Our hospital cleaning customers want a robot that drives itself through wards and corridors at night and leaves a dry disinfectant mist behind. They own the machines and pay for every repair, so their own technician must be able to get at the misting parts with the robot standing on its wheels. We'd build 200 a year. Keep parts and assembly under €5,500 each, tooling spread over three years included.

It carries 13.5 litres of dilute hydrogen peroxide and works four hours on a charge at 24 V, with an average draw of 190 W. It drives at 0.8 m/s. I want at least 1.5 litres an hour in droplets under 10 microns, blown out all round from 1.1 m or more above the floor. Total height stays under 1.45 m so people can see over it, and the filling point under 1 m. Empty, it may weigh 60 kg. It has to pass an 800 mm door, turn on the spot in it, cross 10 mm sills when full and climb 5 degree ramps. A spill or a failed part must never wet the electrics.

People will be about. A push of 60 N anywhere round its lowest 200 mm must stop it, and it must see a stairwell in time. Staff start it from a touch screen and need a stop button within reach. It charges at our existing dock: 29.4 V, 6 A, two contacts on the centreline at the rear, one above the other, 85 and 115 mm above the floor.

**Design reasoning**

**What the corridor asks**

I allow 53 kg empty, so 66.5 kg with liquid, or 652 N. A 5 degree ramp takes 652 × sin 5° = 57 N, plus about 13 N of rolling drag. With 170 mm wheels that is 70 × 0.085 / 2 = 3.0 N m a wheel. The sill is harder, and it settles the drive. Energy is 190 W × 4 h = 760 Wh; a 24 V, 35 Ah pack holds 840 Wh.

**Turning inside a door**

With the driven axle at one end, 183 mm from the middle, the far corners would sweep a circle of about 930 mm. With the axle in the middle they sweep 600 mm. So two driven wheels stand at mid-length, 400 mm apart, with four 75 mm castors around them.

Six wheels on a rigid frame would leave the driven ones hanging over a dip. Each therefore slides 15 mm up and down on two 12 mm posts. Four springs, each shortened by 23 mm at 3.3 N/mm, push down with 304 N. With the wheels' own weight the tyres carry about 380 N, and 120 to 140 N stays on the castors when empty. Another 140 N of preload would lift the castors.

The tyre runs 46 mm outboard of the posts. In plain bushes 57 mm long, at a friction of 0.2, about a third of the wheel load would be lost (2 × 0.2 × 46/57). Long ball bushes avoid that. A 10 mm steel bar links the two carriers, so that the wide-set tyres take a sideways push.

**Getting over the sill**

The front castors carry about 135 N when full and need 135 × tan 43° = 126 N to climb 10 mm. Damp tyres at 0.4 grip with 152 N. The driven wheels then need 190 N × 40 mm = 7.6 N m each. A 200 W hub motor gives 6 N m continuously and 15 N m at peak, without a gearbox. It arrives with tyre, bearings and encoder, which serves the cost aim better than a separate motor, gearbox and axle.

**Where 13.5 litres can go**

Liquid low down would be steadier. But between the wheel carriers and castor bridges there is at best 248 × 224 × 160 mm, 8.9 litres, even with the battery gone. So the battery lies there and the tank sits above the waist, its floor 230 mm over the basin's working level. Liquid falls through a solenoid valve, and no pump is needed.

The tank is rotomoulded HDPE. It holds 13.0 litres at the top tick of its window, and the basin another 1.2. The 63 mm mist pipe goes through a passage moulded in the tank, because only about 53 mm is free in front of it.

**Making the mist and keeping it wet only inside**

Compressed-air nozzles make fine fog, but a compressor is loud on a ward at night. Four 25 W ultrasonic discs at 0.45 l/h each give 1.8 l/h. A fan on the dry side blows into the basin, and mist rises to a manifold with four outlets at quarter turns, 1,115 mm up. Condensate runs back the same way.

The feed valve is closed at rest. If it sticks, a float valve shuts about 15 mm above the working level. If that fails too, a standpipe spills into a PP tray that reaches from wall to wall above the chassis electronics and drains under the robot. Posts and cables pass the tray in sleeves and collars higher than its rim. Basin, lid and manifold are PP, the disc plate 316 stainless.

**A skirt that feels**

A separate bumper rail would leave the rest of the foot numb. The whole skirt therefore hangs on four rubber buffers with 5 mm of travel and works four lever switches after about 3 mm. The light band above it moves with it, and the shoulder of the body stands 7 mm further in.

Range sensors look at the floor 475 mm ahead of the front castors. From 0.8 m/s, with 0.1 s of delay and 1.2 m/s² of braking, the robot stops in 80 + 267 = 347 mm.

**Covers and frame at 200 a year**

Injection tools for covers half a metre long would eat the cost aim. Skirt, waist band and body are thermoformed, with 1 degree of draft and 2.5 mm walls. Only the smaller shells with bosses and lips are moulded: screen housing, collar, head and rear panel. Blocks, forks and catches are sintered nylon without tools. The chassis is laser-cut steel, and the two upper decks are aluminium on sawn 20 × 20 profile.

**Cables**

Leads climb beside the posts. Those of screen, cameras and stop button part at small couplers in the basin deck; fan, valve, floats and lamps share one 12-pin plug. Each motor lead has a loop for the wheel's travel, and each disc lead a drip loop.

**Building and mending it**

Castors, posts, springs and motors go on the base plate first. The deck closes the chassis with its electronics already fitted. Light band, battery and skirt follow, and the base is driven before the tray covers it. Then come basin, lid, tank and the upper body, wired on the bench, and last the manifold, the head's crown and the lower covers.

The lower body is two halves that slide off sideways. Prise out the pale block in front, undo three screws at the rear, and the right half comes away. Take off the left half too and undo the drain tap's two screws, so that tap and tube draw out of the elbow. The drained discs then come down on one plate held by six thumb screws, and their leads unplug at the driver under the tray.

**Check against the brief**

- Liquid: met, 13.0 + 1.2 = 14.2 litres carried; about a litre of it must stay over the discs.
- Four hours at 24 V and 190 W: met by the sum with a new pack, 4.4 h. A pack worn below 90 % of its capacity falls short (760 of 840 Wh), so a larger pack must go in or the buyer agree to renew it by then, which is still to be asked; the draw is to be measured.
- Speed: met, 0.8 m/s at 90 rpm.
- Mist: 1.8 l/h by the discs' rating; output and droplet size to be tested. Nobody should breathe it: at only 1 % peroxide, half a minute's mist (150 mg) brings 100 m³ of air to the 1 ppm workplace limit, 1.4 mg/m³. A ward or corridor must be empty and shut off for misting, and stay shut until its air is measured below that limit; lidar and cameras see only ahead, so sensors that see all round must stop the discs when anyone comes in. That is missed: which sensors, and where they sit, is still to be worked out.
- Outlets above 1.1 m: met, 1,115 mm. They point upward, so the spread all round is to be tested.
- Height: met, 1,124 mm. Filling point: met, about 870 mm; the neck leaves some 170 mm under the head, so pouring there is to be tried.
- Mass: 53 kg is an estimate, and what the model still lacks may add 60 − 53 = 7 kg at most; to be weighed.
- Door: met only with the present stance, 474 mm wide and 557 mm long over the charging hood, turning in 600 mm. With the stance that tipping calls for, the castors' pivots stand 295 mm from the middle and the corners 78 mm beyond, so it would turn in 746 mm; that leaves 27 mm a side and is to be checked. With a neck 170 mm longer it would need about 830 mm and stick.
- Ramp: met, 3.0 of 6 N m. There is no parking brake, so it must not be left on a slope. Each hub motor must get a spring-applied brake; together the two must hold at least 63 N × 0.085 = 5.3 N m, reckoned with the 60 kg that it may weigh empty, for on one alone the robot would swing round. A motor with such a brake that fits here is still to be found, and the pair may take no more than (840 − 760) / 4 = 20 W to stay open, which even then leaves nothing for a worn pack.
- Sill: to be tested. From standstill the driven wheels need a grip of tan 28° = 0.53, which a dry floor gives and a damp one doesn't; there it needs a run-up, so the computer must back it off and drive on again if it stops against the sill. Both wheels on the sill take nearly all load off the castors of an empty robot.
- Push of 60 N: missed in the lower half. I estimate about 45 N at the light band and the skirt's upper part, but nearly 80 N at 85 mm, and near the floor the base plate stops the skirt before a switch opens. Four more switches must sit at the base plate and open before the skirt meets it; the castors keep them out of the corners, so their places and the skirt's tilt there are still to be worked out, and 60 N is to be tried at every height and all round.
- Stairs: met by the sum going forwards, 347 of 475 mm, or of 413 mm once the castors stand 62 mm further out. The rear sensors see the floor only 165 mm behind the castors, so it reverses at 0.15 m/s, from which it stops in 25 mm.
- Dry electrics: three barriers for those on the chassis deck, to be tested by flooding. The small board for fan, valve and floats hangs under the tank deck, outside the tray's protection, with its sockets downward. So it is potted and its plugs are sealed, and the flooding must take it in too. Lidar, cameras, speakers, lamps and the front pair of floor sensors sit above the tray as well and aren't specified as sealed. That is missed: each needs a sealed type or a drip cover, still to be chosen.
- Touch screen and stop button: met; the button is about 900 mm up, behind the neck, with some 150 mm free under the head's rim.
- Dock: met, contacts at 85 and 115 mm.
- Misting parts with the robot on its wheels: met for the discs. The lid with fan, valves and floats comes out only after crown, manifold, mist pipe and both lower halves, which is to be tried. Battery and wheels come out downward, so for those it must be raised. A stand that lifts its 53 kg by the base plate, leaves battery tray and wheels free to come down, and holds it so that it can't tip must come with it. It is still to be designed, for its arms have only the 22 mm under the skirt to get in.
- Cost: not costed; parts, assembly and a 600th of the tooling must be added up against €5,500 before release. Formed covers, printed fittings, laser-cut plates and complete hub motors serve it.

Other weak spots: the high tank makes it top-heavy. With a neck 170 mm longer, 87 N sideways at the head would tip it when full; with this one I estimate 87 × 1,294 / 1,124 = 100 N, to be tested. IEC 61010-1 asks for a fifth of the weight, 130 N, from any side. That is missed, and lengthwise the front castors touch down only 163 mm from the middle. Wheels and castors must stand 1.3 times as wide apart (130 / 100), and the castors must touch down 1,124 / 5 = 225 mm from the middle lengthwise. Chassis, skirt and lower body have to be laid out anew for that; with the give of the sprung wheels, it is to be tested. An emergency stop makes an empty robot nod; how far it tips, empty and full, is to be worked out, and the motor driver's braking softened if it could go over. The nylon funnel resists peroxide less well than the other wetted parts, so it needs a more resistant material unless a long soak in the liquid shows that nylon lasts. The crown's catches have square hooks, and how easily they let go must be tried.

The model below doesn't yet have the wider and longer stance, the wheel brakes, the four lower bumper switches, the sensors that see all round or the sealing of lidar, cameras, speakers, lamps and front floor sensors. These, and the stand, hold up its release.

design.py (build123d, millimetres) builds the pieces and their assembly, and ends with product, the parts list, where each made piece names the folder of its shop programs. Its other words: bodies: what moves as one, the first standing still; joins: how the copies of a body hold; joints: a tree, each at 0 in the pose drawn; stops: copies that meet at the end of a range; loops: pins that close a linkage; rolls: how it runs on the floor; springs: their two ends; cables: drawn only; order: each copy with the way it comes from, and how far; show: about six seconds of the product at work; along: threaded on before the wire is fixed; carries: the load of its use; yearly: how many are made in a year; spec: the ratings, loads, sizes and flows of such a product; drives: what moves each axis; tools: tool points with their payload. Part 1 of 4:

FILE: design.py
"""Mist disinfection robot: a sprung differential drive under a tank, an ultrasonic atomiser and a four-way spray head."""
import functools
import math

from build123d import *


# ---- Skin. An outline is (width, length, corner radius, radius of the bowed sides).
WALL = 2.5  # formed and moulded covers
DRAFT = 1
BASE, LEDGE = (474, 544, 138, 2050), 7  # the shoulder stands behind the bumper's travel
SHOULDER = (BASE[0] - 2 * LEDGE, BASE[1] - 2 * LEDGE, BASE[2] - LEDGE, BASE[3] - LEDGE)
BODY = (380, 450, 125, 2000)
TOP = (344, 418, 106, 2000)
SKIRT_Z, TUCK_Z, TUCK = 22, 48, 18
TRIM_Z, TRIM_T, RING_T, RING_W, RING_GAP = 196, 10, 5, 35, 1
LIGHT_Z = TRIM_Z + TRIM_T
SHOULDER_Z, BODY_Z = LIGHT_Z + RING_T + RING_GAP, 307
WAIST_Y = -221
WAIST_LOW, WAIST_HIGH = (514, 11.5), (533, 10)  # edges of the waist: height in front, slope
BROW_Z = 759
BROW = ((BROW_Z - BODY_Z) * math.tan(math.radians(DRAFT)) - BODY[1] / 2, BROW_Z, 14)  # crease under the screen: y, z, slope
TOP_Y, TOP_Z, TOP_SLOPE, TOP_EDGE = -200, 806, 10, 7
SCREEN_W, SCREEN_L, SCREEN_R = 256, 176, 6
SCREEN_Y, SCREEN_Z, SCREEN_SLOPE, SCREEN_TAPER = -209, 827, 17.5, 9
MIC_D, MIC_PITCH, MIC_DROP = 2, 100, 8  # three pin holes in the screen housing's front
PANEL_W, PANEL_Z, PANEL_R, PANEL_T = 90, 606, 30, 1.5
LAMP_D, LAMP_EYE_D, LAMP_Z = 24, 12, 717
OVAL_W, OVAL_H, OVAL_Z = 14, 25, 654
LATCH_W, LATCH_H, LATCH_T = 54, 22, 7
STRIP_W, STRIP_T, TAPE = 13, 1.5, 0.2
NECK_Y, NECK_W, NECK_L, NECK_R = 75, 142, 90, 28
COLLAR_Z, COLLAR_BEVEL, COLLAR_OUT = 910, 14, 18
HEAD_Z, HEAD_SEAM, HEIGHT, HEAD_R = 1040, 1074, 1124, 124
HEAD_BELT = 8  # the upright rim, each side of the seam
CROWN, BOWL, BOWL_FLOOR = (107, 1102, 23), (102, 1046, 15), 80  # where each rim's curve starts: radius, height, slope
EYE_D, BEZEL_D, BEZEL_OUT = 44, 52, 129
NOZZLE_D, NOZZLE_R, NOZZLE_Z = 22, 92, 1115


def tan(degrees):
    return math.tan(math.radians(degrees))


def four(x, y, y0=0):
    return [(i * x, y0 + j * y) for j in (-1, 1) for i in (-1, 1)]


def pair(x, y=0):
    return [(-x, y), (x, y)]


def shifted(points, by):
    return [(x + by[0], y + by[1]) for x, y in points]


def ring_of(r, count, start=0):
    return [(r * math.cos(a), r * math.sin(a)) for a in (math.radians(start + 360 * k / count) for k in range(count))]


def sloped(y, z, slope):
    """A plane through (0, y, z) that rises toward the rear."""
    return Plane((0, y, z), (1, 0, 0), (0, -tan(slope), 1))


CLEAR = {3: 3.4, 4: 4.5, 5: 5.5, 6: 6.6}  # clearance holes, ISO 273
PIPE_D, PIPE_PITCH, PIPE_FLATS = 13.16, 1.337, 19  # G1/4
PORT_SEAL, PORT_RECESS = (13, 1.5), (17.2, 1.2)  # an O-ring under each hexagon seals on the port's face
WASHER_T = 0.8  # ISO 7089 M4

# ---- Chassis
BUMP, SKIRT_GAP = 5, 1.5  # the skirt is the bumper: it gives so far each way, until it meets the edges of deck and base plate
RIM_LAP, RIM_PLAY = 4, 0.2  # the trim lies inside the skirt's rim, keeps it in shape and slides on the deck with it
PLATE_Z, PLATE_T, PLATE_INSET = SKIRT_Z + WALL + SKIRT_GAP, 6, 21 + BUMP
FLOOR_Z = PLATE_Z + PLATE_T
DECK_T, DECK_INSET = 4, WALL + BUMP
DECK_Z = TRIM_Z - DECK_T
TRACK, WHEEL_D, TYRE_W, RIM_D = 400, 170, 44, 130
AXLE_Z, AXLE_D, AXLE_FLATS, AXLE_END = WHEEL_D / 2, 17, 14, 68
WELL_W, WELL_L, CAP_WAY = 58, WHEEL_D + 6, (46, 56)  # wheel and axle cap drop out downward
CARRIER, CARRIER_L, CARRIER_X = 40, 124, TRACK / 2 - 46
CAP_L, CAP_T, CAP_GAP, CAP_SCREWS, CAP_THREAD = 50, 10, 0.2, four(10, 16), 18  # screws at 4 N m
GUIDE_Y, GUIDE_D, GUIDE_L, TRAVEL = 45, 12, DECK_Z - FLOOR_Z, 15  # linear shaft 12 h6
GUIDES, SPIGOT_D, SPIGOT_PLAY, SPIGOT_L, SPIGOT_THREAD, SPIGOT_DRILL = four(CARRIER_X, GUIDE_Y), 8, 0.03, 3.5, 17, 21
BUSH_D, BUSH_L, BUSH_FLANGE, BUSH_T, BUSH_SUNK, BUSH_SCREWS = 21, 57, 32, 6, 4.1, ring_of(16, 4, 45)  # linear ball bush LMK12L
BUSH_SEATS, BUSH_THREAD, BUSH_DRILL = [(0, -GUIDE_Y), (0, GUIDE_Y)], 10, 13
STOP_D, STOP_WALL, SPRING_Z = 18, 3.2, AXLE_Z + CARRIER / 2 + BUSH_T
STOP_L = SPRING_Z - BUSH_L - TRAVEL - FLOOR_Z
E_CLIP_Z, E_CLIP_GROOVE, E_CLIP_D, E_CLIP_T = DECK_Z - 5, 9, 18.5, 1.1  # DIN 6799
SPRING_CAP_Z, SPRING_CAP_D, SPRING_CAP_T = SPRING_Z + TRAVEL + STOP_L, 25, 3
SPRING_CAP_L, SPRING_L = E_CLIP_Z - SPRING_CAP_Z, E_CLIP_Z - SPRING_CAP_T - SPRING_Z
SPRING_D, SPRING_WIRE, SPRING_COILS, SPRING_FREE = 24, 2.5, 12, 96  # 3.3 N/mm, 153 N a wheel; 120 N stay on the castors when empty
END_THREAD, END_DRILL = 16, 20  # M6 in the ends of posts
CASTOR_X, CASTOR_Y, CASTOR_D, CASTOR_W, CASTOR_H, TRAIL, CASTOR_WELL = 126, 183, 75, 22, 100, 20, 122
CASTORS, CASTOR_BOLTS, CORNER_CUT, CORNER_CUTS = four(CASTOR_X, CASTOR_Y), four(24, 24), 120, four(150, 225)
CASTOR_SWING = CASTOR_D + 2 * (TRAIL + BUMP) + 1
# A hat section is (width inside, height inside, foot, thickness); its bends have a radius of one thickness
BRIDGE, BRIDGE_L, BRIDGE_FOOT_L, BRIDGE_LIP, BRIDGE_KNEE = (108, CASTOR_H - FLOOR_Z, 19, 3), 322, 124, 22, 78
BRIDGE_Y, BRIDGE_SCREWS = 169, four(45, 69)
PILLAR_X, PILLAR_Z = 76, CASTOR_H + BRIDGE[3]
PILLARS, PILLAR_L = four(PILLAR_X, BRIDGE_Y), DECK_Z - PILLAR_Z
BAR_D, BAR_X, BAR_Y, BAR_ARM, BAR_BEND, BAR_PLAY = 10, 100, 140, 96, 20, 0.4  # anti-roll bar, 30 N/mm between the wheels
BAR_TIP, BAR_BEARING, BEARING_SCREWS = CARRIER_X - CARRIER / 2 + 3, (16, 32, 10), [(0, -11), (0, 11)]
BAR_Z, BAR_BEARINGS = PILLAR_Z + BAR_BEARING[2], pair(BAR_X - BAR_BEND - BAR_BEARING[0] / 2, BAR_Y)
BAR_SCREWS = [p for at in BAR_BEARINGS for p in shifted(BEARING_SCREWS, at)]
SHOE_Y, SHOE_W, SHOE_T, SHOE_LIP, SHOE_SLOT, SHOE_SCREWS, SHOE_THREAD, SHOE_DRILL = BAR_Y - BAR_ARM, 38, 10, 3.5, 15, pair(13, -10), 8.5, 12
BATTERY = (164, 172, 128)
PAD_L, PAD_T, PAD_GAP, STRAP_W = 140, 10, 6.5, 30  # the foam takes up 1 % of the moulded tank's height
BATTERY_STRAP, BATTERY_SCREWS = (BATTERY[0] + 0.6, BATTERY[2] + PAD_GAP, 16, 2), pair(94)
TRAY, TRAY_SCREWS = (232, 180, 4), four(104, 64)  # the battery comes out downward on its tray
BATTERY_SOCKET, XT60, XT60_IN, BATTERY_LOOP_X = (20, 45, BATTERY[2] + 10), (24, 8.2, 15.6), 8, -70  # the plug lies within the pack's outline
SKIRT_OPEN, BUFFER_ANGLE, BUFFER_R, BUFFER_D, BUFFER_H, BUFFER_STUD, BUFFER_THREAD, BUFFER_WAY = 48, 14, 121, 15, 20, 10, 4, 10
TRIP_ANGLE, TRIP_TURN = 47, 15  # a lever switch in each corner of the skirt feels a push from the end or from the side
TRIP_BODY, TRIP_HOLES, TRIP_HINGE, TRIP_LEVER, TRIP_TILT, TRIP_SWING = (27.8, 15.9, 10.3), [(-11.1, 5.15), (11.1, -5.15)], (-11.5, 8.2), 50, 6.9, 6.8  # size V3
TRIP_PLUNGER, TRIP_TAB, TRIP_COMMON, TRIP_CLOSED, TRIP_OPEN = 6.3, 8, -9, 4.5, -1.5
CHARGE_Z, CHARGE_BLOCK, CONTACT, CONTACT_PITCH, CONTACT_SCREWS = 100, (70, 62, 7.3), (60, 18, 3), 30, pair(18)
HOOD_T, HOOD_OUT, CONTACT_SLEEVE_D, CONTACT_SLEEVE_L = 3, 15, 6, 10  # the sleeves are longer than block and skirt are thick: the nuts clamp metal only
CHARGE_SCREWS = four(CONTACT_SCREWS[1][0], CONTACT_PITCH / 2)
SONAR_X, SONAR_Z, SONAR_D = 62, 155, 18
CLIFF_D, CLIFF_L, CLIFF_NOSE, CLIFF_NUT_T, CLIFF_DIP, CLIFF_WINDOW, CLIFF_WINDOW_Z = 12, 30, 9, 4, 50, 22, 95
CLIFF_W, CLIFF_T, CLIFF_FOOT, CLIFF_DROP, CLIFF_TAB, CLIFF_EYE, CLIFF_SCREWS = 24, 2, 57, 63, 27, 15, [(-38, 0), (-50, 0)]
FRONT_CLIFF, REAR_CLIFF = (75, 109), (66, 126)  # angle and radius in the corner; the beams meet the floor 475 ahead of the castors and 165 behind them

# ---- Electronics on the chassis deck: (centre, width, length, height, sockets); a socket is (side, y, width)
MOTOR_DRIVER = ((0, -178), 130, 80, 32, {"supply": (1, 30, 14), "bus": (1, 16, 6), "left": (-1, -4, 14), "right": (1, -4, 14)})
COMPUTER = ((-66, -58), 104, 84, 36, {"supply": (1, 30, 9), "bus": (1, 3, 6), "speaker 2": (-1, 33, 5), "speaker 1": (-1, 27, 5),
                                      "camera": (-1, 18, 7), "depth": (-1, 10, 7), "screen": (-1, 2, 7), "lidar": (-1, -6, 7), "inertial": (-1, -14, 7)})
MIST_DRIVER = ((-66, 58), 104, 80, 30, {"supply": (1, -16, 9), "enable": (1, -31, 6), "disc 1": (-1, -16, 8), "disc 2": (-1, -28, 8), "disc 3": (-1, 10, 8), "disc 4": (-1, -2, 8)})
CONVERTER = ((-30, 200), 74, 40, 26, {"in": (1, -10, 9), "out": (-1, 0, 9)})
MIST_SUPPLY = ((-125, 150), 74, 50, 30, {"in": (1, 10, 9), "out": (1, -12, 9)})
IMU = ((-100, -137), 26, 26, 14, {"data": (-1, 0, 8)})
UNITS, EAR, EAR_T = (MOTOR_DRIVER, COMPUTER, MIST_DRIVER, CONVERTER, MIST_SUPPLY, IMU), 10, 2.5
BOARD_W, BOARD_L, BOARD_T, BOARD_R, BOARD_LIFT, BOARD_SCREWS = 108, 100, 1.6, 3, 8, four(49, 45)
POWER_AT, CONTROL_AT, MAIN_FUSE = (64, 55), (64, -55), (-16, 24)
POWER_PLUGS = {"battery": (-26, 40), "charger": (4, 42), "converter": (26, 42), "switch": (44, 22), "stop": (42, -8), "control": (26, -42), "mist": (2, -42), "drives": (-26, -40)}
CONTROL_PLUGS = {"supply": (30, 42), "sensors": (4, 42), "mist": (-26, 42), "computer": (-42, 0), "drives": (-26, -42), "spray": (18, -42),
                 "cliff": (44, 20), "rear cliff": (44, 4), "ring": (44, -10), "bumper": (44, -24)}
# A formed tub is (outline, middle's y, depth, draft, floor's fillet, flange)
SHIELD_DEEP, SHIELD_T, SHIELD_Z, SHIELD_WAYS, COLLAR_H, TUB_EDGE = 14, 2.8, 280, four(148, 38), 30, 4
SHIELD_TUB, SHIELD_FLOOR_Z = ((BODY[0] - 3, BODY[1] - 3, BODY[2] + 3), 0, SHIELD_DEEP, 10, 6, 6), SHIELD_Z - SHIELD_DEEP + WALL
GROMMET_D, GROMMET_BORE, GROMMET_FLANGE, GROMMET_SQUEEZE = 24, 18, 30, 0.5
MOTOR_WAYS, BATTERY_WAY, REAR_WAY, SIDE_WAY = pair(114, -182), (38, 124), (68, 210), (122, 135)
MOTOR_LEAD, CLIP_T, CLIP_AXIS, CLIP_REACH = 6, 2.4, 4.2, 11
CLIP_SCREWS = pair(MOTOR_WAYS[1][0] - CLIP_REACH, -29)
LUG_HOLE = 3.2  # hole in the ring
LUG_B = 5.7  # ring's outer diameter
LUG_T = 0.75  # ring thickness
LUG_F = 5  # from the stud's axis to the sleeve
LUG_H = 10  # sleeve length
LUG_BARREL = 3.3  # barrel's outer diameter; its bore is BARREL - 2 T
LUG_BARRELL = 4.8  # barrel length
LUG_SLEEVE = 4.3  # sleeve diameter before crimping
DECK_WAYS = MOTOR_WAYS + [BATTERY_WAY, REAR_WAY, SIDE_WAY]

# ---- Frame, atomiser and tank
POST, POST_L, HIGH_POST_L, POST_CORE, SHELF_T = 20, 261, 161, 5, 6
POST_SLOT = [(3, 10), (3, 8.2), (5.5, 8.2), (5.5, 6.8), (3.2, 4.5)]  # half of one 6 mm slot
LOW_POSTS, HIGH_POSTS = four(150, 88), four(134, 120)
BASIN_DECK_Z, BASIN_DECK_INSET = TRIM_Z + POST_L, 14
BASIN_Z = BASIN_DECK_Z + SHELF_T
TANK_DECK_Z, TANK_DECK_INSET = BASIN_Z + HIGH_POST_L, 16
TANK_Z = TANK_DECK_Z + SHELF_T + WALL
SPRAY_PLUG, SPRAY_PLUG_D, TOP_WAYS, DRIVER_WAY = (148, -35), 20, pair(55, -184), 14
COUPLERS = {"lidar": (-148, -52), "screen": (-148, -30), "depth": (-148, -8), "camera": (-148, 14), "stop": (148, 30), "cliff": (148, 0)}
COUPLER_D, COUPLER_UP, COUPLER_DOWN = 8, 28, 14
SPRAY_AT, SPRAY_BOARD, SPRAY_SCREWS = (-40, 158), (110, 38), four(50, 14)  # hangs under the tank deck, sockets downward
SPRAY_PLUGS = {"trunk": (20, 9), **{name: (11 * k - 38.5, -9) for k, name in enumerate(("bar", "fan", "level", "gauge", "valve", "status", "lamp", "overfill"))}}
BASIN_Y, BASIN, BASIN_DEEP, BASIN_FLANGE = 54, (190, 252, 30), 88, 24
BASIN_TUB, BASIN_FLOOR_Z = (BASIN, BASIN_Y, BASIN_DEEP, 3, 12, BASIN_FLANGE), BASIN_Z - BASIN_DEEP
BASIN_SCREWS = four(110, 84, BASIN_Y) + pair(110, BASIN_Y) + four(50, 141, BASIN_Y)
GASKET_T, GASKET_SQUEEZE, SPACER_D, LID_T = 2, 0.4, 7, 10  # a spacer at each screw sets the squeeze
LID_Z = BASIN_Z + WALL + GASKET_T - GASKET_SQUEEZE
LID_TOP = LID_Z + LID_T
GUTTER_OUT, GUTTER_W, GUTTER_DEEP = 9, 8, 3  # rings all that stands on the lid, and empties down the overflow
DISC_AT, DISC_OPEN, DISC_PLATE = (0, 56), 96, 142  # the transducers come out on one plate, down and then sideways over the drip shield
DISCS, DISC_BODY, DISC_HOLE, DISC_L = four(22, 22), 28, 28.5, 22
FLANGE_BORE, FLANGE_T, FLANGE_SEAL, FLANGE_GROOVE, DISC_SCREWS = 106, 15, 110, (4, 2.3), ring_of(64, 6, 15)  # for an O-ring 110 x 3
DISC_Z = BASIN_FLOOR_Z - FLANGE_T
FAN_AT, FAN, FAN_T, FAN_BORE, FAN_HUB, FAN_SCREWS = (0, -28), 80, 25, 76, 36, four(35.75, 35.75)
BAFFLE_Y, BAFFLE = 15, (170, 45, 3)
FLOATS, FLOAT_STEM, FLOAT_HOLE, FLOAT_DROPS = pair(36, 140), 8, 8.5, (76, 50)  # working level 41 over the discs; overfill
FEED, GAUGE, OUTLET, OUTLET_WAY = (68, -34), (-68, -34), (68, 165), 35
SUMP, SUMP_D, SUMP_SPIGOT = (-44, 0), 20, 16  # the drain is flush in the transducer plate, the basin's lowest face
DRAIN = shifted([SUMP], DISC_AT)[0]
BOSS_D, BOSS_H, BOSS_SPIGOT, HOSE_D, HOSE_WALL, COLLET_D = 30, 12, 20, 10, 1.5, 9.85
ELBOW_AXIS, ELBOW_REACH, ELBOW_BODY = 16.5, 27, 18
VALVE_AT, VALVE_SEAT, VALVE_END, VALVE_LIFT, FITTING_SEAT = (FEED[0], 80), 18, 34, 10, 6
VALVE_FOOT, VALVE_SCREWS = (42, 50, 3), [(-16, 20), (16, -20)]
INLET_STEM, INLET_UP, INLET_D, INLET_L, INLET_SEAT, INLET_LIFT = 20, 8, 34, 78, 14, 4  # the float valve shuts 15 over the working level
FITTING_Z = LID_TOP + INLET_UP
FEED_Z, FEED_L, HOSE_BEND = FITTING_Z + ELBOW_AXIS, VALVE_AT[1] - VALVE_SEAT - FEED[1] - FITTING_SEAT - 2, 45
OVERFLOW, OVERFLOW_Z, OVERFLOW_L, SPILL_D, SPILL_WALL, SPILL_WAY = (-62, -34), 440, 160, 20, 1.9, 22  # 27 under the lid and its fan
SLEEVE_D, SLEEVE_WALL, SLEEVE_L, DOWN_PIPE = 32, 1.8, 78, (24, 170)  # the sleeve dips into the liquid, so no mist leaves by the overflow
TAP_TURN, TAP_REACH, TAP_Z, TAP_WAY, TAP_WALL = 35, 153, DISC_Z - WALL - BOSS_H - ELBOW_AXIS, 24, 18  # inside the rear left corner, over the drip shield
TAP_STEM, TAP_STEM_L, TAP_SEAT, TAP_NOSE, TAP_POPPET, TAP_LIFT = 20, 34, 18, 10, 4, 5
TAP_BRACKET_W, TAP_BRACKET_T, TAP_FOOT, TAP_DROP, TAP_TAIL, TAP_SCREWS = 44, 3, 25, BASIN_DECK_Z - TAP_Z, 17, pair(14, -16)
DRAIN_L = TAP_REACH - TAP_SEAT - FITTING_SEAT - 2
LIDAR_AT, LIDAR_Z, LIDAR, LIDAR_SCREWS = (0, -176), 497, 56, four(21.5, 21.5)
LIDAR_BRACKET, LIDAR_FEET = (120, LIDAR_Z - BASIN_Z - 2, 22, 2), four(75, 16)
BAND_Z, BAND_INSET, BAND_EDGE, BAND_LAP = 504, WALL + 1.2, 6, 6
TANK_Y, TANK, TANK_H, TANK_WALL, TANK_EDGE, TANK_LEAN, PASSAGE_D = 22, (300, 370, 95), 160, 4, 14, 2, 72  # 13.5 litres
TANK_STRAP, TANK_STRAP_Y, TANK_SCREWS = (TANK[0] + 8, TANK_H + PAD_GAP, 17, 2), -20, pair(165)
FILL_Y, FILL_HOLE, SPOUT_D, FILL_MOUTH, FILL_FLANGE = 167, 40, 32, (76, 42, 12), 3
SPOUT_LEAD_IN, VENT_D, VENT_Y = 8, 6, 8.5
HINGE, HINGE_PIN, FLAP_OPEN, MAGNETS, MAGNET_D, MAGNET_T = (30, 7), 3, 125, pair(43, -12), 5, 2
SIGHT_Z, SIGHT, SIGHT_LAP, SIGHT_T, TICKS, TICK_PITCH, TICK_L = 715, (12, 136), 6, 2, 7, 21, 8  # two litres from tick to tick; the top one is full
TUBE_D, TUBE_WALL, TUBE_WAY = 63, 2, 66
SOCKET_D, SOCKET_H, SOCKET_SPIGOT, SOCKET_SEAT, SOCKET_THROAT, SOCKET_PLAY = 78, 22, 68, 4, 58, 0.4
GROOVE_D, GROOVE_Z, GROOVE_W = 68, 17, 3.4  # for an O-ring 63 x 3
PAN_Z, PAN_R, PAN_PROFILE, PAN_LID_T = HEAD_Z + WALL + SOCKET_H, 107, [(44, 0), (97, 9), (99, 22)], 3
PAN_TOP = PAN_Z + PAN_PROFILE[-1][1] + WALL
TUBE_Z = LID_TOP + SOCKET_SEAT
TUBE_L = PAN_Z - SOCKET_SEAT - TUBE_Z - 4  # floats in its two O-rings: the head may stand 4 low or 6 high
TUBE_LEAD_IN, HOLD_PAD_D, HOLD_PAD_BORE, HOLD_PAD_T, HOLD_GAP = (0.9, 2.5), 34, 21.2, 5, 3.5
NOZZLES, NOZZLE_BORE, NOZZLE_SPIGOT, NOZZLE_L = ring_of(NOZZLE_R, 4), 16, 19, NOZZLE_Z - PAN_TOP

# ---- Fixings of the covers
BLOCK, BLOCK_H, LOW_BLOCK_IN, HIGH_BLOCK_IN, HIGH_BLOCK_ANGLE = 26, 18, 11, 14, 14
INSERT_D, INSERT_HOLE, COVER_SCREW_AT = 5, 10, (8, 12)
STUD_D, STUD_L, STUD_HEAD, STUD_HEAD_H, STUD_THREAD = 6, 20, 10, 4.5, 9.5  # ISO 7379
STILT_D, STILT_BORE, STILT_L = 10, 6.2, SHOULDER_Z - TRIM_Z  # sleeves and feet carry the lower body clear of the light band
FLARE = (SHOULDER[0] - BODY[0]) / 2 / (BODY_Z - SHOULDER_Z)
SEAM, LED_SLOT, LED_Z = 0.4, (9, 166), 402
LATCH_Z, LATCH_PEGS, PEG_D = WAIST_LOW[0] - LATCH_H / 2 - 0.5, pair(17, -3.5), 8
PEG_LEG, PEG_BARB = 2, 0.5
LAMP_HOLE, OVAL_HOLE = 22.2, 12
DEPTH_Y, DEPTH_Z, DEPTH_DIP, DEPTH, DEPTH_SCREWS = -211, 688, 35, (60, 18, 14), pair(22, -2)  # sees the floor from 300 ahead of the skirt
DEPTH_WINDOW, DEPTH_WINDOW_Z, DEPTH_MOUNT_W, DEPTH_MOUNT_T = (64, 30), 683, 86, 3
TIE_X, TIE_Y, TIE_L, ANCHOR_Z, NECK_WAY = 50, 20, 220, 840, 12
TIES, SPREADER_T, HEAD_PLATE_D, NECK_PLATE = four(TIE_X, TIE_Y), 3, 152, (186, 134, 46)
HEAD_SCREWS, BEZEL_IN, BEZEL_CHIN, BEZEL_FLOOR, EYE_T = ring_of(113, 24, 15)[:11:5], 111, 100, 116.5, 2
CATCH_TURNS, CATCH_R, CATCH_W, CATCH_T, CATCH_BARB, CATCH_DROP, CATCH_ROOT = (-16.5, 16.5), 116, 8, 2, 1.3, 5, HEAD_SEAM + 12
LENSES, LENS_D, CAMERA_SCREWS, CAMERA_WAY = pair(9.5), 12, [(0, 14), (0, -14)], (-10, -10)  # M12 lenses
SCREEN_SCREWS, SCREEN_WAY, SCREEN_WAY_D, TABLET_T, ACTIVE = four(85, 42, 92), (-55, 92), 20, 10, (217, 136)
TABLET_LIP, TABLET_IN, SCREEN_TAPE, SEAT_T, SCREEN_LEAD, WEEPS, WEEP_D = 1.5, 9, 1, 3, 4.5, pair(116, 5), 3
HATCH_Z, HATCH, HATCH_T, HATCH_OPEN, HATCH_SCREWS = 425, (170, 166, 14), 10, (136, 120, 8), four(52, 70)
HATCH_WALL, SEAM_RELIEF = 3.5, 0.45
STOP_AT, SWITCH_AT, BUTTON_HOLE = (-85, 374), (-44, 17), 22.3  # IEC 60947-5-1 panel hole
SPEAKERS, SPEAKER_EARS = pair(42, -28), [(0, -25), (0, 25)]


# ---- Features that many pieces share
def rod(d, z0, z1, at=((0, 0),), on=Plane.XY, mode=Mode.ADD, taper=0):
    """Round bosses from z0 to z1."""
    with BuildSketch(on.offset(z0)) as sketch:
        with Locations(*at):
            Circle(d / 2)
    extrude(sketch.sketch, abs(z1 - z0), dir=on.z_dir * math.copysign(1, z1 - z0), taper=taper, mode=mode)


def bore(d, z0, z1, at=((0, 0),), on=Plane.XY, taper=0):
    rod(d, z0, z1, at, on, Mode.SUBTRACT, taper)


def oblong(w, l, r=0, on=Plane.XY, at=((0, 0),), grow=0):
    with BuildSketch(on) as sketch:
        with Locations(*at):
            if r:
                RectangleRounded(w + 2 * grow, l + 2 * grow, max(r + grow, 1))
            else:
                Rectangle(w + 2 * grow, l + 2 * grow)
    return sketch.sketch


def slab(w, l, z0, z1, at=((0, 0),), r=0, on=Plane.XY, mode=Mode.ADD):
    """Rectangular pads from z0 to z1."""
    extrude(oblong(w, l, r, on.offset(z0), at), z1 - z0, dir=on.z_dir, mode=mode)


def pocket(w, l, z0, z1, at=((0, 0),), r=0, on=Plane.XY):
    slab(w, l, z0, z1, at, r, on, Mode.SUBTRACT)


def tapered(w, l, r, levels, at=(0, 0), on=Plane.XY, mode=Mode.ADD):
    """A drafted pad through levels (z, growth of the outline)."""
    loft([oblong(w, l, r, on.offset(z), [at], grow) for z, grow in levels], ruled=True, mode=mode)


def outline(points, on=Plane.XY):
    with BuildSketch(on) as sketch:
        with BuildLine():
            Polyline(*points, close=True)
        make_face()
    return sketch.sketch


def turned(points, mode=Mode.ADD):
    """Revolves (radius, z) points about Z."""
    revolve(outline(points, Plane.XZ), Axis.Z, mode=mode)


def corner_centre(shape):
    w, l, r, bow = shape
    cx, cy = w / 2 - r, l / 2 - r
    for _ in range(12):
        cx = w / 2 - bow + math.sqrt((bow - r) ** 2 - cy ** 2)
        cy = l / 2 - bow + math.sqrt((bow - r) ** 2 - cx ** 2)
    return Vector(cx, cy)


def plan(shape, inset=0, on=Plane.XY):
    """The robot's outline: four bowed sides and four corners, all tangent arcs."""
    w, l, r, bow = shape
    centre = corner_centre(shape)
    side, end = (centre - Vector(w / 2 - bow, 0)).normalized(), (centre - Vector(0, l / 2 - bow)).normalized()
    corner = [centre + way * (r - inset) for way in (side, (side + end).normalized(), end)]
    points = []
    for i, j in ((1, 1), (-1, 1), (-1, -1), (1, -1)):
        points += [(i * p.X, j * p.Y) for p in corner[::i * j]]
        points.append((0, j * (l / 2 - inset)) if i == j else (i * (w / 2 - inset), 0))
    with BuildSketch(on) as sketch:
        with BuildLine():
            for k in range(0, 16, 2):
                ThreePointArc(points[k], points[k + 1], points[(k + 2) % 16])
        make_face()
    return sketch.sketch


def level(z):
    return Plane.XY.offset(z)


def lying_in(part, plane):
    return [e for e in part.edges() if all(abs(plane.to_local_coords(e @ t).Z) < 0.01 for t in (0, 0.5, 1))]


# ---- The skin as solid bodies; with an inset, the room inside it
WAIST_UNDER, WAIST_OVER = sloped(WAIST_Y, *WAIST_LOW), sloped(WAIST_Y, *WAIST_HIGH)
TOP_PLANE = sloped(TOP_Y, TOP_Z, TOP_SLOPE)
SCREEN_PLANE = Plane(sloped(SCREEN_Y, SCREEN_Z, SCREEN_SLOPE).location * Pos(0, SCREEN_L / 2))
MIC_PLANE, MICS = Plane(SCREEN_PLANE.location * Pos(0, -SCREEN_L / 2) * Rot(X=90 + SCREEN_TAPER)), [(k * MIC_PITCH, -MIC_DROP) for k in (-1, 0, 1)]
FACE_Y = BODY[1] / 2 + BODY_Z * tan(DRAFT)
FRONT = Plane((0, -FACE_Y, 0), (1, 0, 0), (0, -1, tan(DRAFT)))  # touches the body's front; its y is the height
REAR = Plane((0, FACE_Y, 0), (-1, 0, 0), (0, 1, tan(DRAFT)))


def body_plan(z, inset=0):
    return plan(BODY, inset + (z - BODY_Z) * tan(DRAFT), level(z))


def top_height(y):
    return TOP_Z + (y - TOP_Y) * tan(TOP_SLOPE)


@functools.cache
def skirt_skin(inset=0, rim=TRIM_Z):
    lean = (TRIM_Z - TUCK_Z) * tan(DRAFT)
    levels = [(SKIRT_Z + inset, lean + TUCK + inset / 2), (TUCK_Z + inset / 3, lean + inset), (rim, (TRIM_Z - rim) * tan(DRAFT) + inset)]
    with BuildPart() as skin:
        loft([plan(BASE, i, level(z)) for z, i in levels], ruled=True)
        fillet(lying_in(skin, level(levels[1][0])), 10 - inset)
        fillet(lying_in(skin, level(levels[0][0])), 5 - inset)
    return skin.part


@functools.cache
def lower_skin(inset=0):
    crease = BODY_Z - inset * FLARE / 2
    with BuildPart() as skin:
        loft([plan(SHOULDER, inset * math.hypot(1, FLARE), level(SHOULDER_Z)), body_plan(crease, inset), body_plan(BROW_Z, inset)], ruled=True)
        fillet(lying_in(skin, level(crease)), 8 + inset)
    return skin.part


@functools.cache
def upper_skin(inset=0):
    brow, top = sloped(*BROW).offset(-inset / 5), TOP_PLANE.offset(-inset)
    with BuildPart() as skin:
        loft([body_plan(BODY_Z, inset), body_plan(COLLAR_Z, inset)], ruled=True)
        split(bisect_by=brow, keep=Keep.BOTTOM)
        loft([skin.faces().sort_by(Axis.Z)[-1], plan(TOP, 0.78 * inset, Plane(top.location * Pos(0, TOP[1] / 2 - inset / 8))).face()], ruled=True)
        fillet(lying_in(skin, top), TOP_EDGE - inset)
        fillet(lying_in(skin, brow), TOP_EDGE - inset)
    return skin.part


@functools.cache
def head_skin(side, inset=0):
    """The head's crown (side 1) or bowl (side -1), about its own axis."""
    rim = (HEAD_R - inset - HEAD_BELT * tan(3), HEAD_SEAM + side * (HEAD_BELT - inset / 4))
    (r, z, slope), pole = (CROWN, HEIGHT - inset) if side > 0 else (BOWL, HEAD_Z + inset)
    bend = (r - inset * math.sin(math.radians(slope)), z - side * inset * math.cos(math.radians(slope)))
    with BuildPart() as skin:
        with BuildSketch(Plane.XZ.rotated((0, 0, 60))):
            with BuildLine():
                Polyline((0, pole), (0, HEAD_SEAM), (HEAD_R - inset, HEAD_SEAM), rim)
                dome = TangentArc((0, pole), bend, tangent=(1, 0)) if side > 0 else Polyline((0, pole), (BOWL_FLOOR, pole), bend)
                TangentArc(bend, rim, tangent=dome % 1)
            make_face()
        revolve(axis=Axis.Z)
    return skin.part


@functools.cache
def collar_skin(inset=0):
    knee = COLLAR_Z - COLLAR_BEVEL - 0.4 * inset
    with BuildPart() as skin:
        tapered(NECK_W, NECK_L, NECK_R, [(TOP_Z, COLLAR_OUT + 2 - inset), (knee, COLLAR_OUT - inset), (COLLAR_Z - inset, COLLAR_OUT - COLLAR_BEVEL - 0.4 * inset)], (0, NECK_Y))
        fillet(lying_in(skin, level(knee)), 5 - inset)
        fillet(lying_in(skin, level(COLLAR_Z - inset)), 4 - inset)
        split(bisect_by=TOP_PLANE, keep=Keep.TOP)
    return skin.part


@functools.cache
def screen_skin(inset=0):
    with BuildPart() as skin:
        loft([oblong(SCREEN_W - 2 * i, SCREEN_L - 2 * i, SCREEN_R - inset, SCREEN_PLANE.offset(-deep)) for deep, i in ((0, inset), (60, inset + 60 * tan(SCREEN_TAPER)))], ruled=True)
        split(bisect_by=TOP_PLANE.offset(inset), keep=Keep.TOP)
        fillet(lying_in(skin, TOP_PLANE.offset(inset)), 4 - inset)
    return skin.part


HATCH_PLANE = Plane(REAR.location * Pos(0, HATCH_Z))
FILL_PLANE = sloped(FILL_Y, top_height(FILL_Y), TOP_SLOPE)
DEPTH_PLANE = Plane((0, DEPTH_Y, DEPTH_Z), (1, 0, 0), (0, -1, -tan(DEPTH_DIP)))


@functools.cache
def hatch_skin(inset=0):
    with BuildPart() as skin:
        tapered(*HATCH, [(-8, 0.5 - inset), (HATCH_T - inset, -0.5 - inset)])
        fillet(lying_in(skin, level(HATCH_T - inset)), 5 - inset)
    return skin.part


@functools.cache
def band_skin(inset=0, rim=BAND_Z):
    with BuildPart() as skin:
        loft([body_plan(rim, BAND_INSET + inset), body_plan(TANK_Z - inset, BAND_INSET + inset)], ruled=True)
        fillet(lying_in(skin, level(TANK_Z - inset)), BAND_EDGE - inset)
    return skin.part


@functools.cache
def tub_skin(tub, inset=0, scrap=0):
    shape, y, deep, draft, corner, flange = tub
    with BuildPart() as skin:
        tapered(*shape, [(z, z * tan(draft) - inset) for z in (inset - deep, inset)], (0, y))
        fillet(lying_in(skin, level(inset - deep)), corner - inset)
        extrude(oblong(*shape, level(inset), [(0, y)], flange + scrap + inset), 10)
        fillet(skin.faces().filter_by(Plane.XY).sort_by(Axis.Z)[1].inner_wires()[0].edges(), TUB_EDGE + inset)
    return skin.part


@functools.cache
def tank_skin(inset=0):
    leans = [(inset, TANK_LEAN), (TANK_H / 2, 0), (TANK_H - inset, TANK_LEAN)]
    with BuildPart() as skin:
        tapered(*TANK, [(z, -lean - inset) for z, lean in leans], (0, TANK_Y - NECK_Y))
        turned([(0, inset), *[(PASSAGE_D / 2 + lean + inset, z) for z, lean in leans], (0, TANK_H - inset)], Mode.SUBTRACT)
        fillet(lying_in(skin, level(inset)) + lying_in(skin, level(TANK_H - inset)), TANK_EDGE - inset)
    return skin.part


@functools.cache
def pan_skin(inset=0, reach=PAN_R):
    (r0, z0), (r1, z1), (r2, z2) = PAN_PROFILE
    knees = [((r0, z0 + inset), 20), ((r1 - 0.85 * inset, z1 + 0.85 * inset), 6 - inset), ((r2 - 0.85 * inset, z2 + inset), 2 + inset)]
    with BuildPart() as skin:
        revolve(rounded([((0, inset), 0), *knees, ((reach + inset, z2 + inset), 0), ((reach + inset, z2 + 10 + inset), 0), ((0, z2 + 10 + inset), 0)], Plane.XZ), Axis.Z)
    return skin.part


def rounded(corners, on=Plane.XY):
    """A polygon of (point, radius) corners."""
    with BuildSketch(on) as sketch:
        with BuildLine():
            Polyline(*[point for point, _ in corners], close=True)
        make_face()
        for point, r in corners:
            if r:
                fillet(sketch.vertices().sort_by_distance((*point, 0))[0], r)
    return sketch.sketch


def hat(section, length, on=Plane.XZ):
    width, height, foot, t = section
    a = width / 2
    half = [((a, height), t), ((a, 0), 2 * t), ((a + t + foot, 0), 0), ((a + t + foot, t), 0), ((a + t, t), t), ((a + t, height + t), 2 * t)]
    extrude(rounded(half + [((-x, z), r) for (x, z), r in half[::-1]], on), length / 2, both=True)


def knee(width, first, second, angle, r, t):
    """A strip that lies along -Y and bends at the origin, up for a positive angle; r is the radius of its underside."""
    c, s = math.cos(math.radians(angle)), math.sin(math.radians(angle))
    corners = [((-first, 0), 0), ((0, 0), r), ((second * c, second * s), 0), ((second * c - t * s, second * s + t * c), 0),
               ((-t * tan(angle / 2), t), r - math.copysign(t, angle)), ((-first, t), 0)]
    extrude(rounded(corners, Plane.YZ), width / 2, both=True)


def along_wall(shape, inset, z, sides=(), ends=()):
    """Places on the bowed walls, so far from their middles, with X pointing outward."""
    w, l, _, bow = shape
    spots = [(turn, w, s) for turn in (0, 180) for s in sides] + [(turn, l, s) for turn in (90, 270) for s in ends]
    return [Rot(Z=turn) * Pos(size / 2 - bow, 0, z) * Rot(Z=math.degrees(s / bow)) * Pos(bow - inset, 0) for turn, size, s in spots]


def at_corners(shape, angle, r, z):
    """Places in the four corners, r from their centres, with X pointing outward; the angle runs from the side toward the end."""
    centre = corner_centre(shape)
    return [Pos(i * centre.X, j * centre.Y, z) * Rot(Z=j * (angle if i > 0 else 180 - angle)) * Pos(r, 0) for i, j in four(1, 1)]


def skirt_radius(z):
    """Inside a corner of the skirt."""
    return BASE[2] - WALL - (TRIM_Z - z) * tan(DRAFT)


def on_skirt(x, z):
    """A place on the skirt's rear wall, with Z pointing outward."""
    return along_wall(BASE, (TRIM_Z - z) * tan(DRAFT), z, ends=[-x])[0] * Plane((0, 0, 0), (0, 1, 0), (1, 0, -tan(DRAFT))).location


def spots(places):
    return [(p.position.X, p.position.Y) for p in places]


def ears(unit):
    return four(unit[1] / 2 - 6, (unit[2] + EAR) / 2)


LOW_INSET = WALL * math.hypot(1, FLARE) + LOW_BLOCK_IN
SIDE_FORKS = sorted(along_wall(SHOULDER, LOW_INSET, SHOULDER_Z, sides=(-98, 98)), key=lambda place: place.position.X > 0)
END_FIXINGS = sorted(along_wall(SHOULDER, LOW_INSET, SHOULDER_Z, ends=(-62, 62)), key=lambda place: (place.position.Y > 0, place.position.X > 0))
FRONT_FORKS, LOW_BLOCKS = END_FIXINGS[:2], END_FIXINGS[2:]
STUDS = spots(SIDE_FORKS + FRONT_FORKS)
BLOCK_FACE = Plane((LOW_BLOCK_IN - 0.06 - FLARE * COVER_SCREW_AT[1], *COVER_SCREW_AT), (0, 1, 0), (1, 0, FLARE))
COVER_SCREWS = [place * BLOCK_FACE.offset(WALL + 0.04).location for place in LOW_BLOCKS]
HIGH_WALL_R = BODY[2] - WALL - (TANK_Z - BODY_Z) * tan(DRAFT)
HIGH_BLOCKS = at_corners(BODY, HIGH_BLOCK_ANGLE, HIGH_WALL_R - HIGH_BLOCK_IN, TANK_Z)
SKIRT_BLOCKS = [place * Rot(X=180) for place in at_corners(BASE, BUFFER_ANGLE, BUFFER_R, DECK_Z - BUFFER_H)]
BUFFERS = spots(SKIRT_BLOCKS)
TRIP_Z, TRIP_ARM = DECK_Z - TRIP_BODY[2] / 2, Location(TRIP_HINGE, TRIP_TILT)
TRIPS = [place * Rot(X=180 * (i == j)) * Rot(Z=TRIP_TURN - 90) * Pos(-(TRIP_ARM * Pos(TRIP_LEVER, 1)).position)
         for place, (i, j) in zip(at_corners(BASE, TRIP_ANGLE, skirt_radius(TRIP_Z), TRIP_Z), four(1, 1))]
TRIP_SCREWS = spots([place * Pos(*at) for place in TRIPS for at in TRIP_HOLES])
CLIFF_BRACKETS = at_corners(BODY, *FRONT_CLIFF, TANK_DECK_Z)[:2] + at_corners(BASE, *REAR_CLIFF, DECK_Z)[2:]
CLIFF_FEET = spots([place * Pos(*at) for place in CLIFF_BRACKETS for at in CLIFF_SCREWS])
CLIFF_SEAT = Pos(Z=-CLIFF_DROP) * Rot(Y=90 + CLIFF_DIP) * Pos(CLIFF_EYE, 0)  # on the bracket's tab; its Z is the beam
CLIFFS = [place * CLIFF_SEAT for place in CLIFF_BRACKETS]
CLIFF_WINDOWS = [Plane(place * Rot(Y=90)) for place in at_corners(BASE, REAR_CLIFF[0], skirt_radius(CLIFF_WINDOW_Z) + WALL, CLIFF_WINDOW_Z)[2:]]
ALONG_Y, DRAIN_LINE = Plane((0, 0, 0), (1, 0, 0), (0, 1, 0)), Pos(*DRAIN) * Rot(Z=TAP_TURN)
TAP = DRAIN_LINE * Pos(0, TAP_REACH, TAP_Z)
TAP_FEET = spots([TAP * Pos(*at) for at in TAP_SCREWS])
UNIT_SCREWS = [p for unit in UNITS for p in shifted(ears(unit), unit[0])]
STANDOFFS = shifted(BOARD_SCREWS, POWER_AT) + shifted(BOARD_SCREWS, CONTROL_AT)
BRIDGE_FEET = [p for y in (-BRIDGE_Y, BRIDGE_Y) for p in shifted(BRIDGE_SCREWS, (0, y))]
STRAP_FEET = shifted(TANK_SCREWS, (0, TANK_STRAP_Y))
BROW_RUN, BROW_RISE = TOP_Y - BROW[0], TOP_Z - BROW_Z
PANEL = (PANEL_W, BROW_Z - PANEL_Z, 46, DRAFT - math.degrees(math.atan2(BROW_RUN, BROW_RISE)), TOP_EDGE, PANEL_T)
STRIP = (STRIP_W, LATCH_Z - LATCH_H / 2 - BODY_Z - 0.3, 102.5, math.degrees(math.atan(FLARE)) - DRAFT, 9, STRIP_T)
# Tapped holes of the four plates, by thread
PLATE_TAPS = {5: BRIDGE_FEET + TRAY_SCREWS}
DECK_TAPS = {5: STUDS, 4: CLIFF_FEET[4:], 3: UNIT_SCREWS + STANDOFFS + TRIP_SCREWS}
BASIN_DECK_TAPS = {4: BASIN_SCREWS + shifted(LIDAR_FEET, LIDAR_AT) + TAP_FEET}
TANK_DECK_TAPS = {4: STRAP_FEET + CLIFF_FEET[:4], 3: shifted(SPRAY_SCREWS, SPRAY_AT)}


# ---- Chassis
def make_base_plate():
    with BuildPart() as plate:
        extrude(plan(BASE, PLATE_INSET), PLATE_T)
        pocket(WELL_W + 30, WELL_L, 0, PLATE_T, pair(TRACK / 2 + 15), 6)
        pocket(*CAP_WAY, 0, PLATE_T, pair(CARRIER_X), 3)
        pocket(BATTERY[0] + 3, BATTERY[1] + 3, 0, PLATE_T, r=8)
        pocket(2 * BATTERY_SCREWS[1][0] + 16, STRAP_W + 4, 0, PLATE_T, r=3)
        bore(CASTOR_WELL, 0, PLATE_T, CASTORS)
        pocket(CORNER_CUT, CORNER_CUT, 0, PLATE_T, CORNER_CUTS)
        bore(SPIGOT_D, 0, PLATE_T, GUIDES)  # H7
        bore(SPILL_WAY, 0, PLATE_T, [DOWN_PIPE])
        for d, at in PLATE_TAPS.items():
            bore(d, 0, PLATE_T, at)
    return plate.part


BRIDGE_HOLES = [p for at in pair(CASTOR_X, CASTOR_Y - BRIDGE_Y) for p in shifted(CASTOR_BOLTS, at)] + pair(PILLAR_X)
BRIDGE_SMALL_HOLES, BRIDGE_WAY = CLIP_SCREWS + shifted(BAR_SCREWS, (0, -BRIDGE_Y)), (DOWN_PIPE[0], DOWN_PIPE[1] - BRIDGE_Y)


def make_castor_bridge():
    top = BRIDGE[1] + BRIDGE[3]
    side = [(BRIDGE_FOOT_L / 2, 0), (BRIDGE_FOOT_L / 2, BRIDGE_LIP), (BRIDGE_KNEE, top - BRIDGE_LIP), (BRIDGE_L / 2, top - BRIDGE_LIP), (BRIDGE_L / 2, top)]
    with BuildPart() as bridge:
        hat(BRIDGE, BRIDGE_L, Plane.YZ)
        extrude(outline(side + [(-x, z) for x, z in side[::-1]], Plane.XZ), BRIDGE[0], both=True, mode=Mode.INTERSECT)  # room for the castors to swing
        bore(CLEAR[6], 0, top, BRIDGE_HOLES)
        bore(CLEAR[5], 0, top, BRIDGE_SCREWS)
        bore(CLEAR[4], 0, top, BRIDGE_SMALL_HOLES)
        bore(SPILL_WAY, 0, top, [BRIDGE_WAY])
    return bridge.part

def make_wheel_carrier():
    half = CARRIER / 2
    with BuildPart() as carrier:
        Box(CARRIER, CARRIER_L, CARRIER)
        bore(BUSH_D, -half, half, BUSH_SEATS)  # H7
        chamfer(carrier.edges().filter_by(GeomType.CIRCLE), 0.5)
        pocket(CARRIER, CAP_L + 0.4, -half, CAP_GAP - AXLE_FLATS / 2)  # guides the cap
        pocket(CARRIER, AXLE_D + 0.1, -half, AXLE_FLATS / 2)  # the axle's upper flat bears here
        bore(5, -half, half, CAP_SCREWS)
        bore(6, -half, CAP_GAP - AXLE_FLATS / 2 + CAP_THREAD, CAP_SCREWS)
        for seat in BUSH_SEATS:
            bore(3.3, half - BUSH_DRILL, half, shifted(BUSH_SCREWS, seat))
            bore(4, half - BUSH_THREAD, half, shifted(BUSH_SCREWS, seat))
        for s in (-1, 1):  # on both flanks, so that one carrier serves left and right
            for d, deep in ((3.3, SHOE_DRILL), (4, SHOE_THREAD)):
                bore(d, s * half, s * (half - deep), shifted(SHOE_SCREWS, (SHOE_Y, 0)), Plane.YZ)
    return carrier.part


def make_roll_bar():
    """When the robot is pushed sideways it hands the far wheel's spring load to the near tyre."""
    half = [(BAR_X, 0), (BAR_X, -BAR_ARM), (BAR_TIP, -BAR_ARM)]
    with BuildPart() as bar:
        with BuildLine() as path:
            FilletPolyline(*[(-x, y) for x, y in half[::-1]], *half, radius=BAR_BEND)
        with BuildSketch(Plane((-BAR_TIP, -BAR_ARM, 0), z_dir=(1, 0, 0))):
            Circle(BAR_D / 2)
        sweep(path=path.wire())
        chamfer(bar.faces().filter_by(Plane.YZ).edges(), 0.5)
    return bar.part


def make_bar_bearing():
    """Half of a split bearing."""
    wide, long, high = BAR_BEARING
    with BuildPart() as half:
        slab(wide, long, -high, 0, r=3)
        bore(BAR_D + BAR_PLAY, -wide, wide, on=Plane.YZ)
        bore(CLEAR[4], -high, 0, BEARING_SCREWS)
    return half.part


def make_bar_shoe():
    """Lies on the carrier's inner flank with its lip on top; the bar's tip runs in its slot."""
    half, eye = CARRIER / 2, BAR_Z - AXLE_Z
    top = eye + 1.4 * BAR_D
    with BuildPart() as shoe:
        extrude(outline([(0, 2 - half), (0, half), (SHOE_LIP, half), (SHOE_LIP, top), (-SHOE_T, top), (-SHOE_T, 2 - half)], Plane.XZ), SHOE_W / 2, both=True)
        fillet(shoe.edges().filter_by(Axis.X).group_by(Axis.Z)[-1], 8)
        with BuildSketch(Plane.YZ), Locations((0, eye)):
            SlotOverall(SHOE_SLOT, BAR_D + BAR_PLAY)
        extrude(amount=SHOE_T, both=True, mode=Mode.SUBTRACT)
        bore(CLEAR[4], -SHOE_T, 0, SHOE_SCREWS, Plane.YZ)
    return shoe.part


def make_cliff_bracket():
    """Hangs under a deck; its origin is the outer corner of the upper bend."""
    t, tab = CLIFF_T, CLIFF_TAB - CLIFF_EYE
    end = [(CLIFF_SEAT * Pos(tab, 0, z)).position for z in (0, -t)]
    side = [((-CLIFF_FOOT, 0), 0), ((0, 0), 2 * t), ((0, -CLIFF_DROP), 2 * t), *[((p.X, p.Z), 0) for p in end],
            ((-t, t * tan(CLIFF_DIP / 2) - CLIFF_DROP), t), ((-t, -t), t), ((-CLIFF_FOOT, -t), 0)]
    with BuildPart() as bracket:
        extrude(rounded(side, Plane.XZ), CLIFF_W / 2, both=True)
        bore(CLEAR[4], -t, 0, CLIFF_SCREWS)
        bore(CLIFF_D + 0.4, -t, 0, on=Plane(CLIFF_SEAT))
    return bracket.part


def make_axle_cap():
    with BuildPart() as cap:
        slab(CARRIER - 1, CAP_L, 0, CAP_T, r=3)
        bore(CLEAR[6], 0, CAP_T, CAP_SCREWS)
    return cap.part


def make_guide_post():
    shaft, spigot, groove = GUIDE_D / 2, (SPIGOT_D - SPIGOT_PLAY) / 2, E_CLIP_Z + E_CLIP_T - FLOOR_Z
    foot = [(0, -SPIGOT_L), (spigot - 0.4, -SPIGOT_L), (spigot, 0.4 - SPIGOT_L), (spigot, 0), (shaft - 0.4, 0), (shaft, 0.4)]
    notch = [(shaft, groove - E_CLIP_T - 0.05), (E_CLIP_GROOVE / 2, groove - E_CLIP_T - 0.05), (E_CLIP_GROOVE / 2, groove), (shaft, groove)]
    with BuildPart() as post:
        turned(foot + notch + [(r, GUIDE_L - z) for r, z in foot[::-1]])
        for end, way in ((-SPIGOT_L, 1), (GUIDE_L + SPIGOT_L, -1)):
            bore(5, end, end + way * SPIGOT_THREAD)
            bore(4.2, end, end + way * SPIGOT_DRILL)
    return post.part


def make_spring_cap():
    """Under its E-clip it keeps the spring loaded while the deck is off."""
    inner, stem, rim, neck = GUIDE_D / 2 + 0.1, STOP_D / 2, SPRING_CAP_D / 2, SPRING_CAP_L - SPRING_CAP_T
    with BuildPart() as cap:
        turned([(inner, 0), (stem - 0.5, 0), (stem, 0.5), (stem, neck), (rim, neck), (rim, SPRING_CAP_L), (inner, SPRING_CAP_L)])
    return cap.part


def tube(d, wall, length):
    with BuildPart() as part:
        rod(d, 0, length)
        bore(d - 2 * wall, 0, length)
    return part.part


def make_end_stop():
    return tube(STOP_D, STOP_WALL, STOP_L)


def make_wheel_spring():
    return tube(SPRING_D, SPRING_WIRE, SPRING_L)


def post_section():
    """The outline of a 20 x 20 slotted profile."""
    side = [(POST / 2 - 0.8, POST / 2)] + POST_SLOT
    side += [(-x, y) for x, y in side[::-1]]
    return [(c * x - s * y, s * x + c * y) for c, s in ((1, 0), (0, 1), (-1, 0), (0, -1)) for x, y in side]


def post(length):
    with BuildPart() as part:
        extrude(outline(post_section()), length, dir=(0, 0, 1))
        bore(POST_CORE, 0, length)
        bore(6, 0, END_THREAD)
        bore(6, length - END_THREAD, length)
    return part.part


def make_chassis_pillar():
    return post(PILLAR_L)


def make_frame_post():
    return post(POST_L)


def make_upper_post():
    return post(HIGH_POST_L)


def make_battery_tray():
    with BuildPart() as tray:
        slab(*TRAY[:2], 0, TRAY[2], r=10)
        with Locations(*[(x, y, TRAY[2]) for x, y in TRAY_SCREWS]):
            CounterSinkHole(CLEAR[5] / 2, 5.6, counter_sink_angle=90)  # ISO 10642 M5
        bore(4, 0, TRAY[2], BATTERY_SCREWS)
    return tray.part


def make_battery_strap():
    with BuildPart() as strap:
        hat(BATTERY_STRAP, STRAP_W)
        bore(CLEAR[4], 0, BATTERY_STRAP[3], BATTERY_SCREWS)
    return strap.part


def make_strap_pad():
    with BuildPart() as pad:
        slab(PAD_L, STRAP_W, 0, PAD_T, r=2)
    return pad.part


def make_chassis_deck():
    with BuildPart() as deck:
        extrude(plan(BASE, DECK_INSET), DECK_T)
        bore(CLEAR[6], 0, DECK_T, PILLARS + LOW_POSTS)
        bore(SPIGOT_D, 0, DECK_T, GUIDES)  # H7
        bore(CLEAR[4], 0, DECK_T, spots(LOW_BLOCKS) + BUFFERS)
        bore(GROMMET_D, 0, DECK_T, DECK_WAYS)
        bore(SPILL_WAY, 0, DECK_T, [DOWN_PIPE])
        for d, at in DECK_TAPS.items():
            bore(d, 0, DECK_T, at)
    return deck.part


def make_charge_block():
    """A hood over each contact sheds what runs down the skirt, so that no film joins the two."""
    wide, high, thick = CHARGE_BLOCK
    with BuildPart() as block:
        slab(wide, high, 0, thick)
        slab(wide, HOOD_T, thick, HOOD_OUT, [(0, 0), (0, (high - HOOD_T) / 2)])
        fillet(block.edges().filter_by(Axis.Y).group_by(Axis.Z)[-1] + block.edges().filter_by(Axis.Z).group_by(Axis.Y)[0], 4)
        bore(CONTACT_SLEEVE_D + 0.5, 0, thick, CHARGE_SCREWS)
    return block.part


def make_charge_contact():
    with BuildPart() as contact:
        slab(*CONTACT[:2], 0, CONTACT[2], r=3)
        with Locations(*[(x, y, CONTACT[2]) for x, y in CONTACT_SCREWS]):
            CounterSinkHole(CLEAR[3] / 2, 3.36, counter_sink_angle=90)  # ISO 10642 M3
    return contact.part


def board(size=(BOARD_W, BOARD_L), screws=BOARD_SCREWS):
    with BuildPart() as part:
        slab(*size, 0, BOARD_T, r=BOARD_R)
        bore(3.2, 0, BOARD_T, screws)
    return part.part


def make_power_board():
    with BuildPart() as part:
        add(board())
        bore(2.4, 0, BOARD_T, [MAIN_FUSE])  # the fuse holder's peg
    return part.part


def make_control_board():
    return board()


def make_spray_board():
    return board(SPRAY_BOARD, SPRAY_SCREWS)


def make_drip_shield():
    """A tray from wall to wall, which parts the wet bay from the electrics; it empties through the down pipe."""
    with BuildPart() as shield:
        add(tub_skin(SHIELD_TUB, WALL - SHIELD_T, SHIELD_T - WALL))
        add(tub_skin(SHIELD_TUB, WALL), mode=Mode.SUBTRACT)
        bore(SLEEVE_D + 0.2, -SHIELD_DEEP - 1, 0, LOW_POSTS + SHIELD_WAYS)
        bore(SPILL_D + 0.2, -SHIELD_DEEP - 1, 0, [DOWN_PIPE])
    return shield.part


def make_post_sleeve():
    """Takes a frame post through the drip shield, and carries the shield between the decks."""
    return tube(SLEEVE_D, SLEEVE_WALL, POST_L - 0.5)


def make_cable_collar():
    """Stands higher than the drip shield's rim."""
    return tube(SLEEVE_D, SLEEVE_WALL, COLLAR_H)


def make_down_pipe():
    return tube(SPILL_D, SPILL_WALL, SHIELD_FLOOR_Z - SKIRT_Z)


# ---- Spray unit
def make_basin_deck():
    with BuildPart() as deck:
        extrude(plan(BODY, BASIN_DECK_INSET), SHELF_T)
        extrude(oblong(*BASIN, at=[(0, BASIN_Y)], grow=TUB_EDGE), SHELF_T, mode=Mode.SUBTRACT)
        bore(CLEAR[6], 0, SHELF_T, LOW_POSTS + HIGH_POSTS)
        for place in HIGH_BLOCKS:  # a straight driver reaches the upper body's screws
            pocket(2 * DRIVER_WAY, DRIVER_WAY, 0, SHELF_T, [(DRIVER_WAY / 2, 0)], 5, Plane(place).offset(-TANK_Z))
        bore(COUPLER_D + 0.4, 0, SHELF_T, COUPLERS.values())
        bore(SPRAY_PLUG_D + 0.4, 0, SHELF_T, [SPRAY_PLUG])
        for d, at in BASIN_DECK_TAPS.items():
            bore(d, 0, SHELF_T, at)
    return deck.part


def make_basin():
    with BuildPart() as basin:
        add(tub_skin(BASIN_TUB))
        add(tub_skin(BASIN_TUB, WALL), mode=Mode.SUBTRACT)
        bore(CLEAR[4], 0, WALL, BASIN_SCREWS)
        bore(DISC_OPEN, -BASIN_DEEP, 0, [DISC_AT])
        bore(SPILL_D + 0.2, -BASIN_DEEP, 0, [OVERFLOW])
    return basin.part


def make_overflow_pipe():
    return tube(SPILL_D, SPILL_WALL, OVERFLOW_L)


def make_dip_sleeve():
    return tube(SLEEVE_D, SLEEVE_WALL, SLEEVE_L)


def make_basin_gasket():
    with BuildPart() as gasket:
        extrude(oblong(*BASIN, at=[(0, BASIN_Y)], grow=BASIN_FLANGE - 1), GASKET_T)
        extrude(oblong(*BASIN, at=[(0, BASIN_Y)], grow=TUB_EDGE + 2), GASKET_T, mode=Mode.SUBTRACT)
        bore(SPACER_D + 0.4, 0, GASKET_T, BASIN_SCREWS)
    return gasket.part


def make_transducer_flange():
    """Welded under the basin's floor, inside and outside; its inserts sit in blind holes outside the seal."""
    (wide, deep), inner, seal, outer = FLANGE_GROOVE, FLANGE_BORE / 2, FLANGE_SEAL / 2, DISC_PLATE / 2
    with BuildPart() as flange:
        turned([(inner, 0), (seal, 0), (seal, deep), (seal + wide, deep), (seal + wide, 0), (outer, 0), (outer, FLANGE_T), (inner, FLANGE_T)])
        bore(INSERT_D, 0, INSERT_HOLE, DISC_SCREWS)
    return flange.part


def make_transducer_plate():
    with BuildPart() as plate:
        rod(DISC_PLATE, 0, WALL)
        bore(DISC_HOLE, 0, WALL, DISCS)
        bore(SUMP_SPIGOT, 0, WALL, [SUMP])
        bore(CLEAR[4], 0, WALL, DISC_SCREWS)
    return plate.part


def gutter_edge(inset=0):
    return oblong(*BASIN, at=[(0, BASIN_Y)], grow=GUTTER_OUT - inset)


LID_TAPS = shifted(FAN_SCREWS, FAN_AT) + shifted(VALVE_SCREWS, VALVE_AT)
GUTTER_MOUTH = (GUTTER_W / 2 - GUTTER_OUT - BASIN[0] / 2, OVERFLOW[1])


def gutter_branch():
    with BuildSketch() as branch, Locations(((GUTTER_MOUTH[0] + OVERFLOW[0]) / 2, OVERFLOW[1])):
        SlotCenterToCenter(OVERFLOW[0] - GUTTER_MOUTH[0], GUTTER_W)
    return branch.sketch
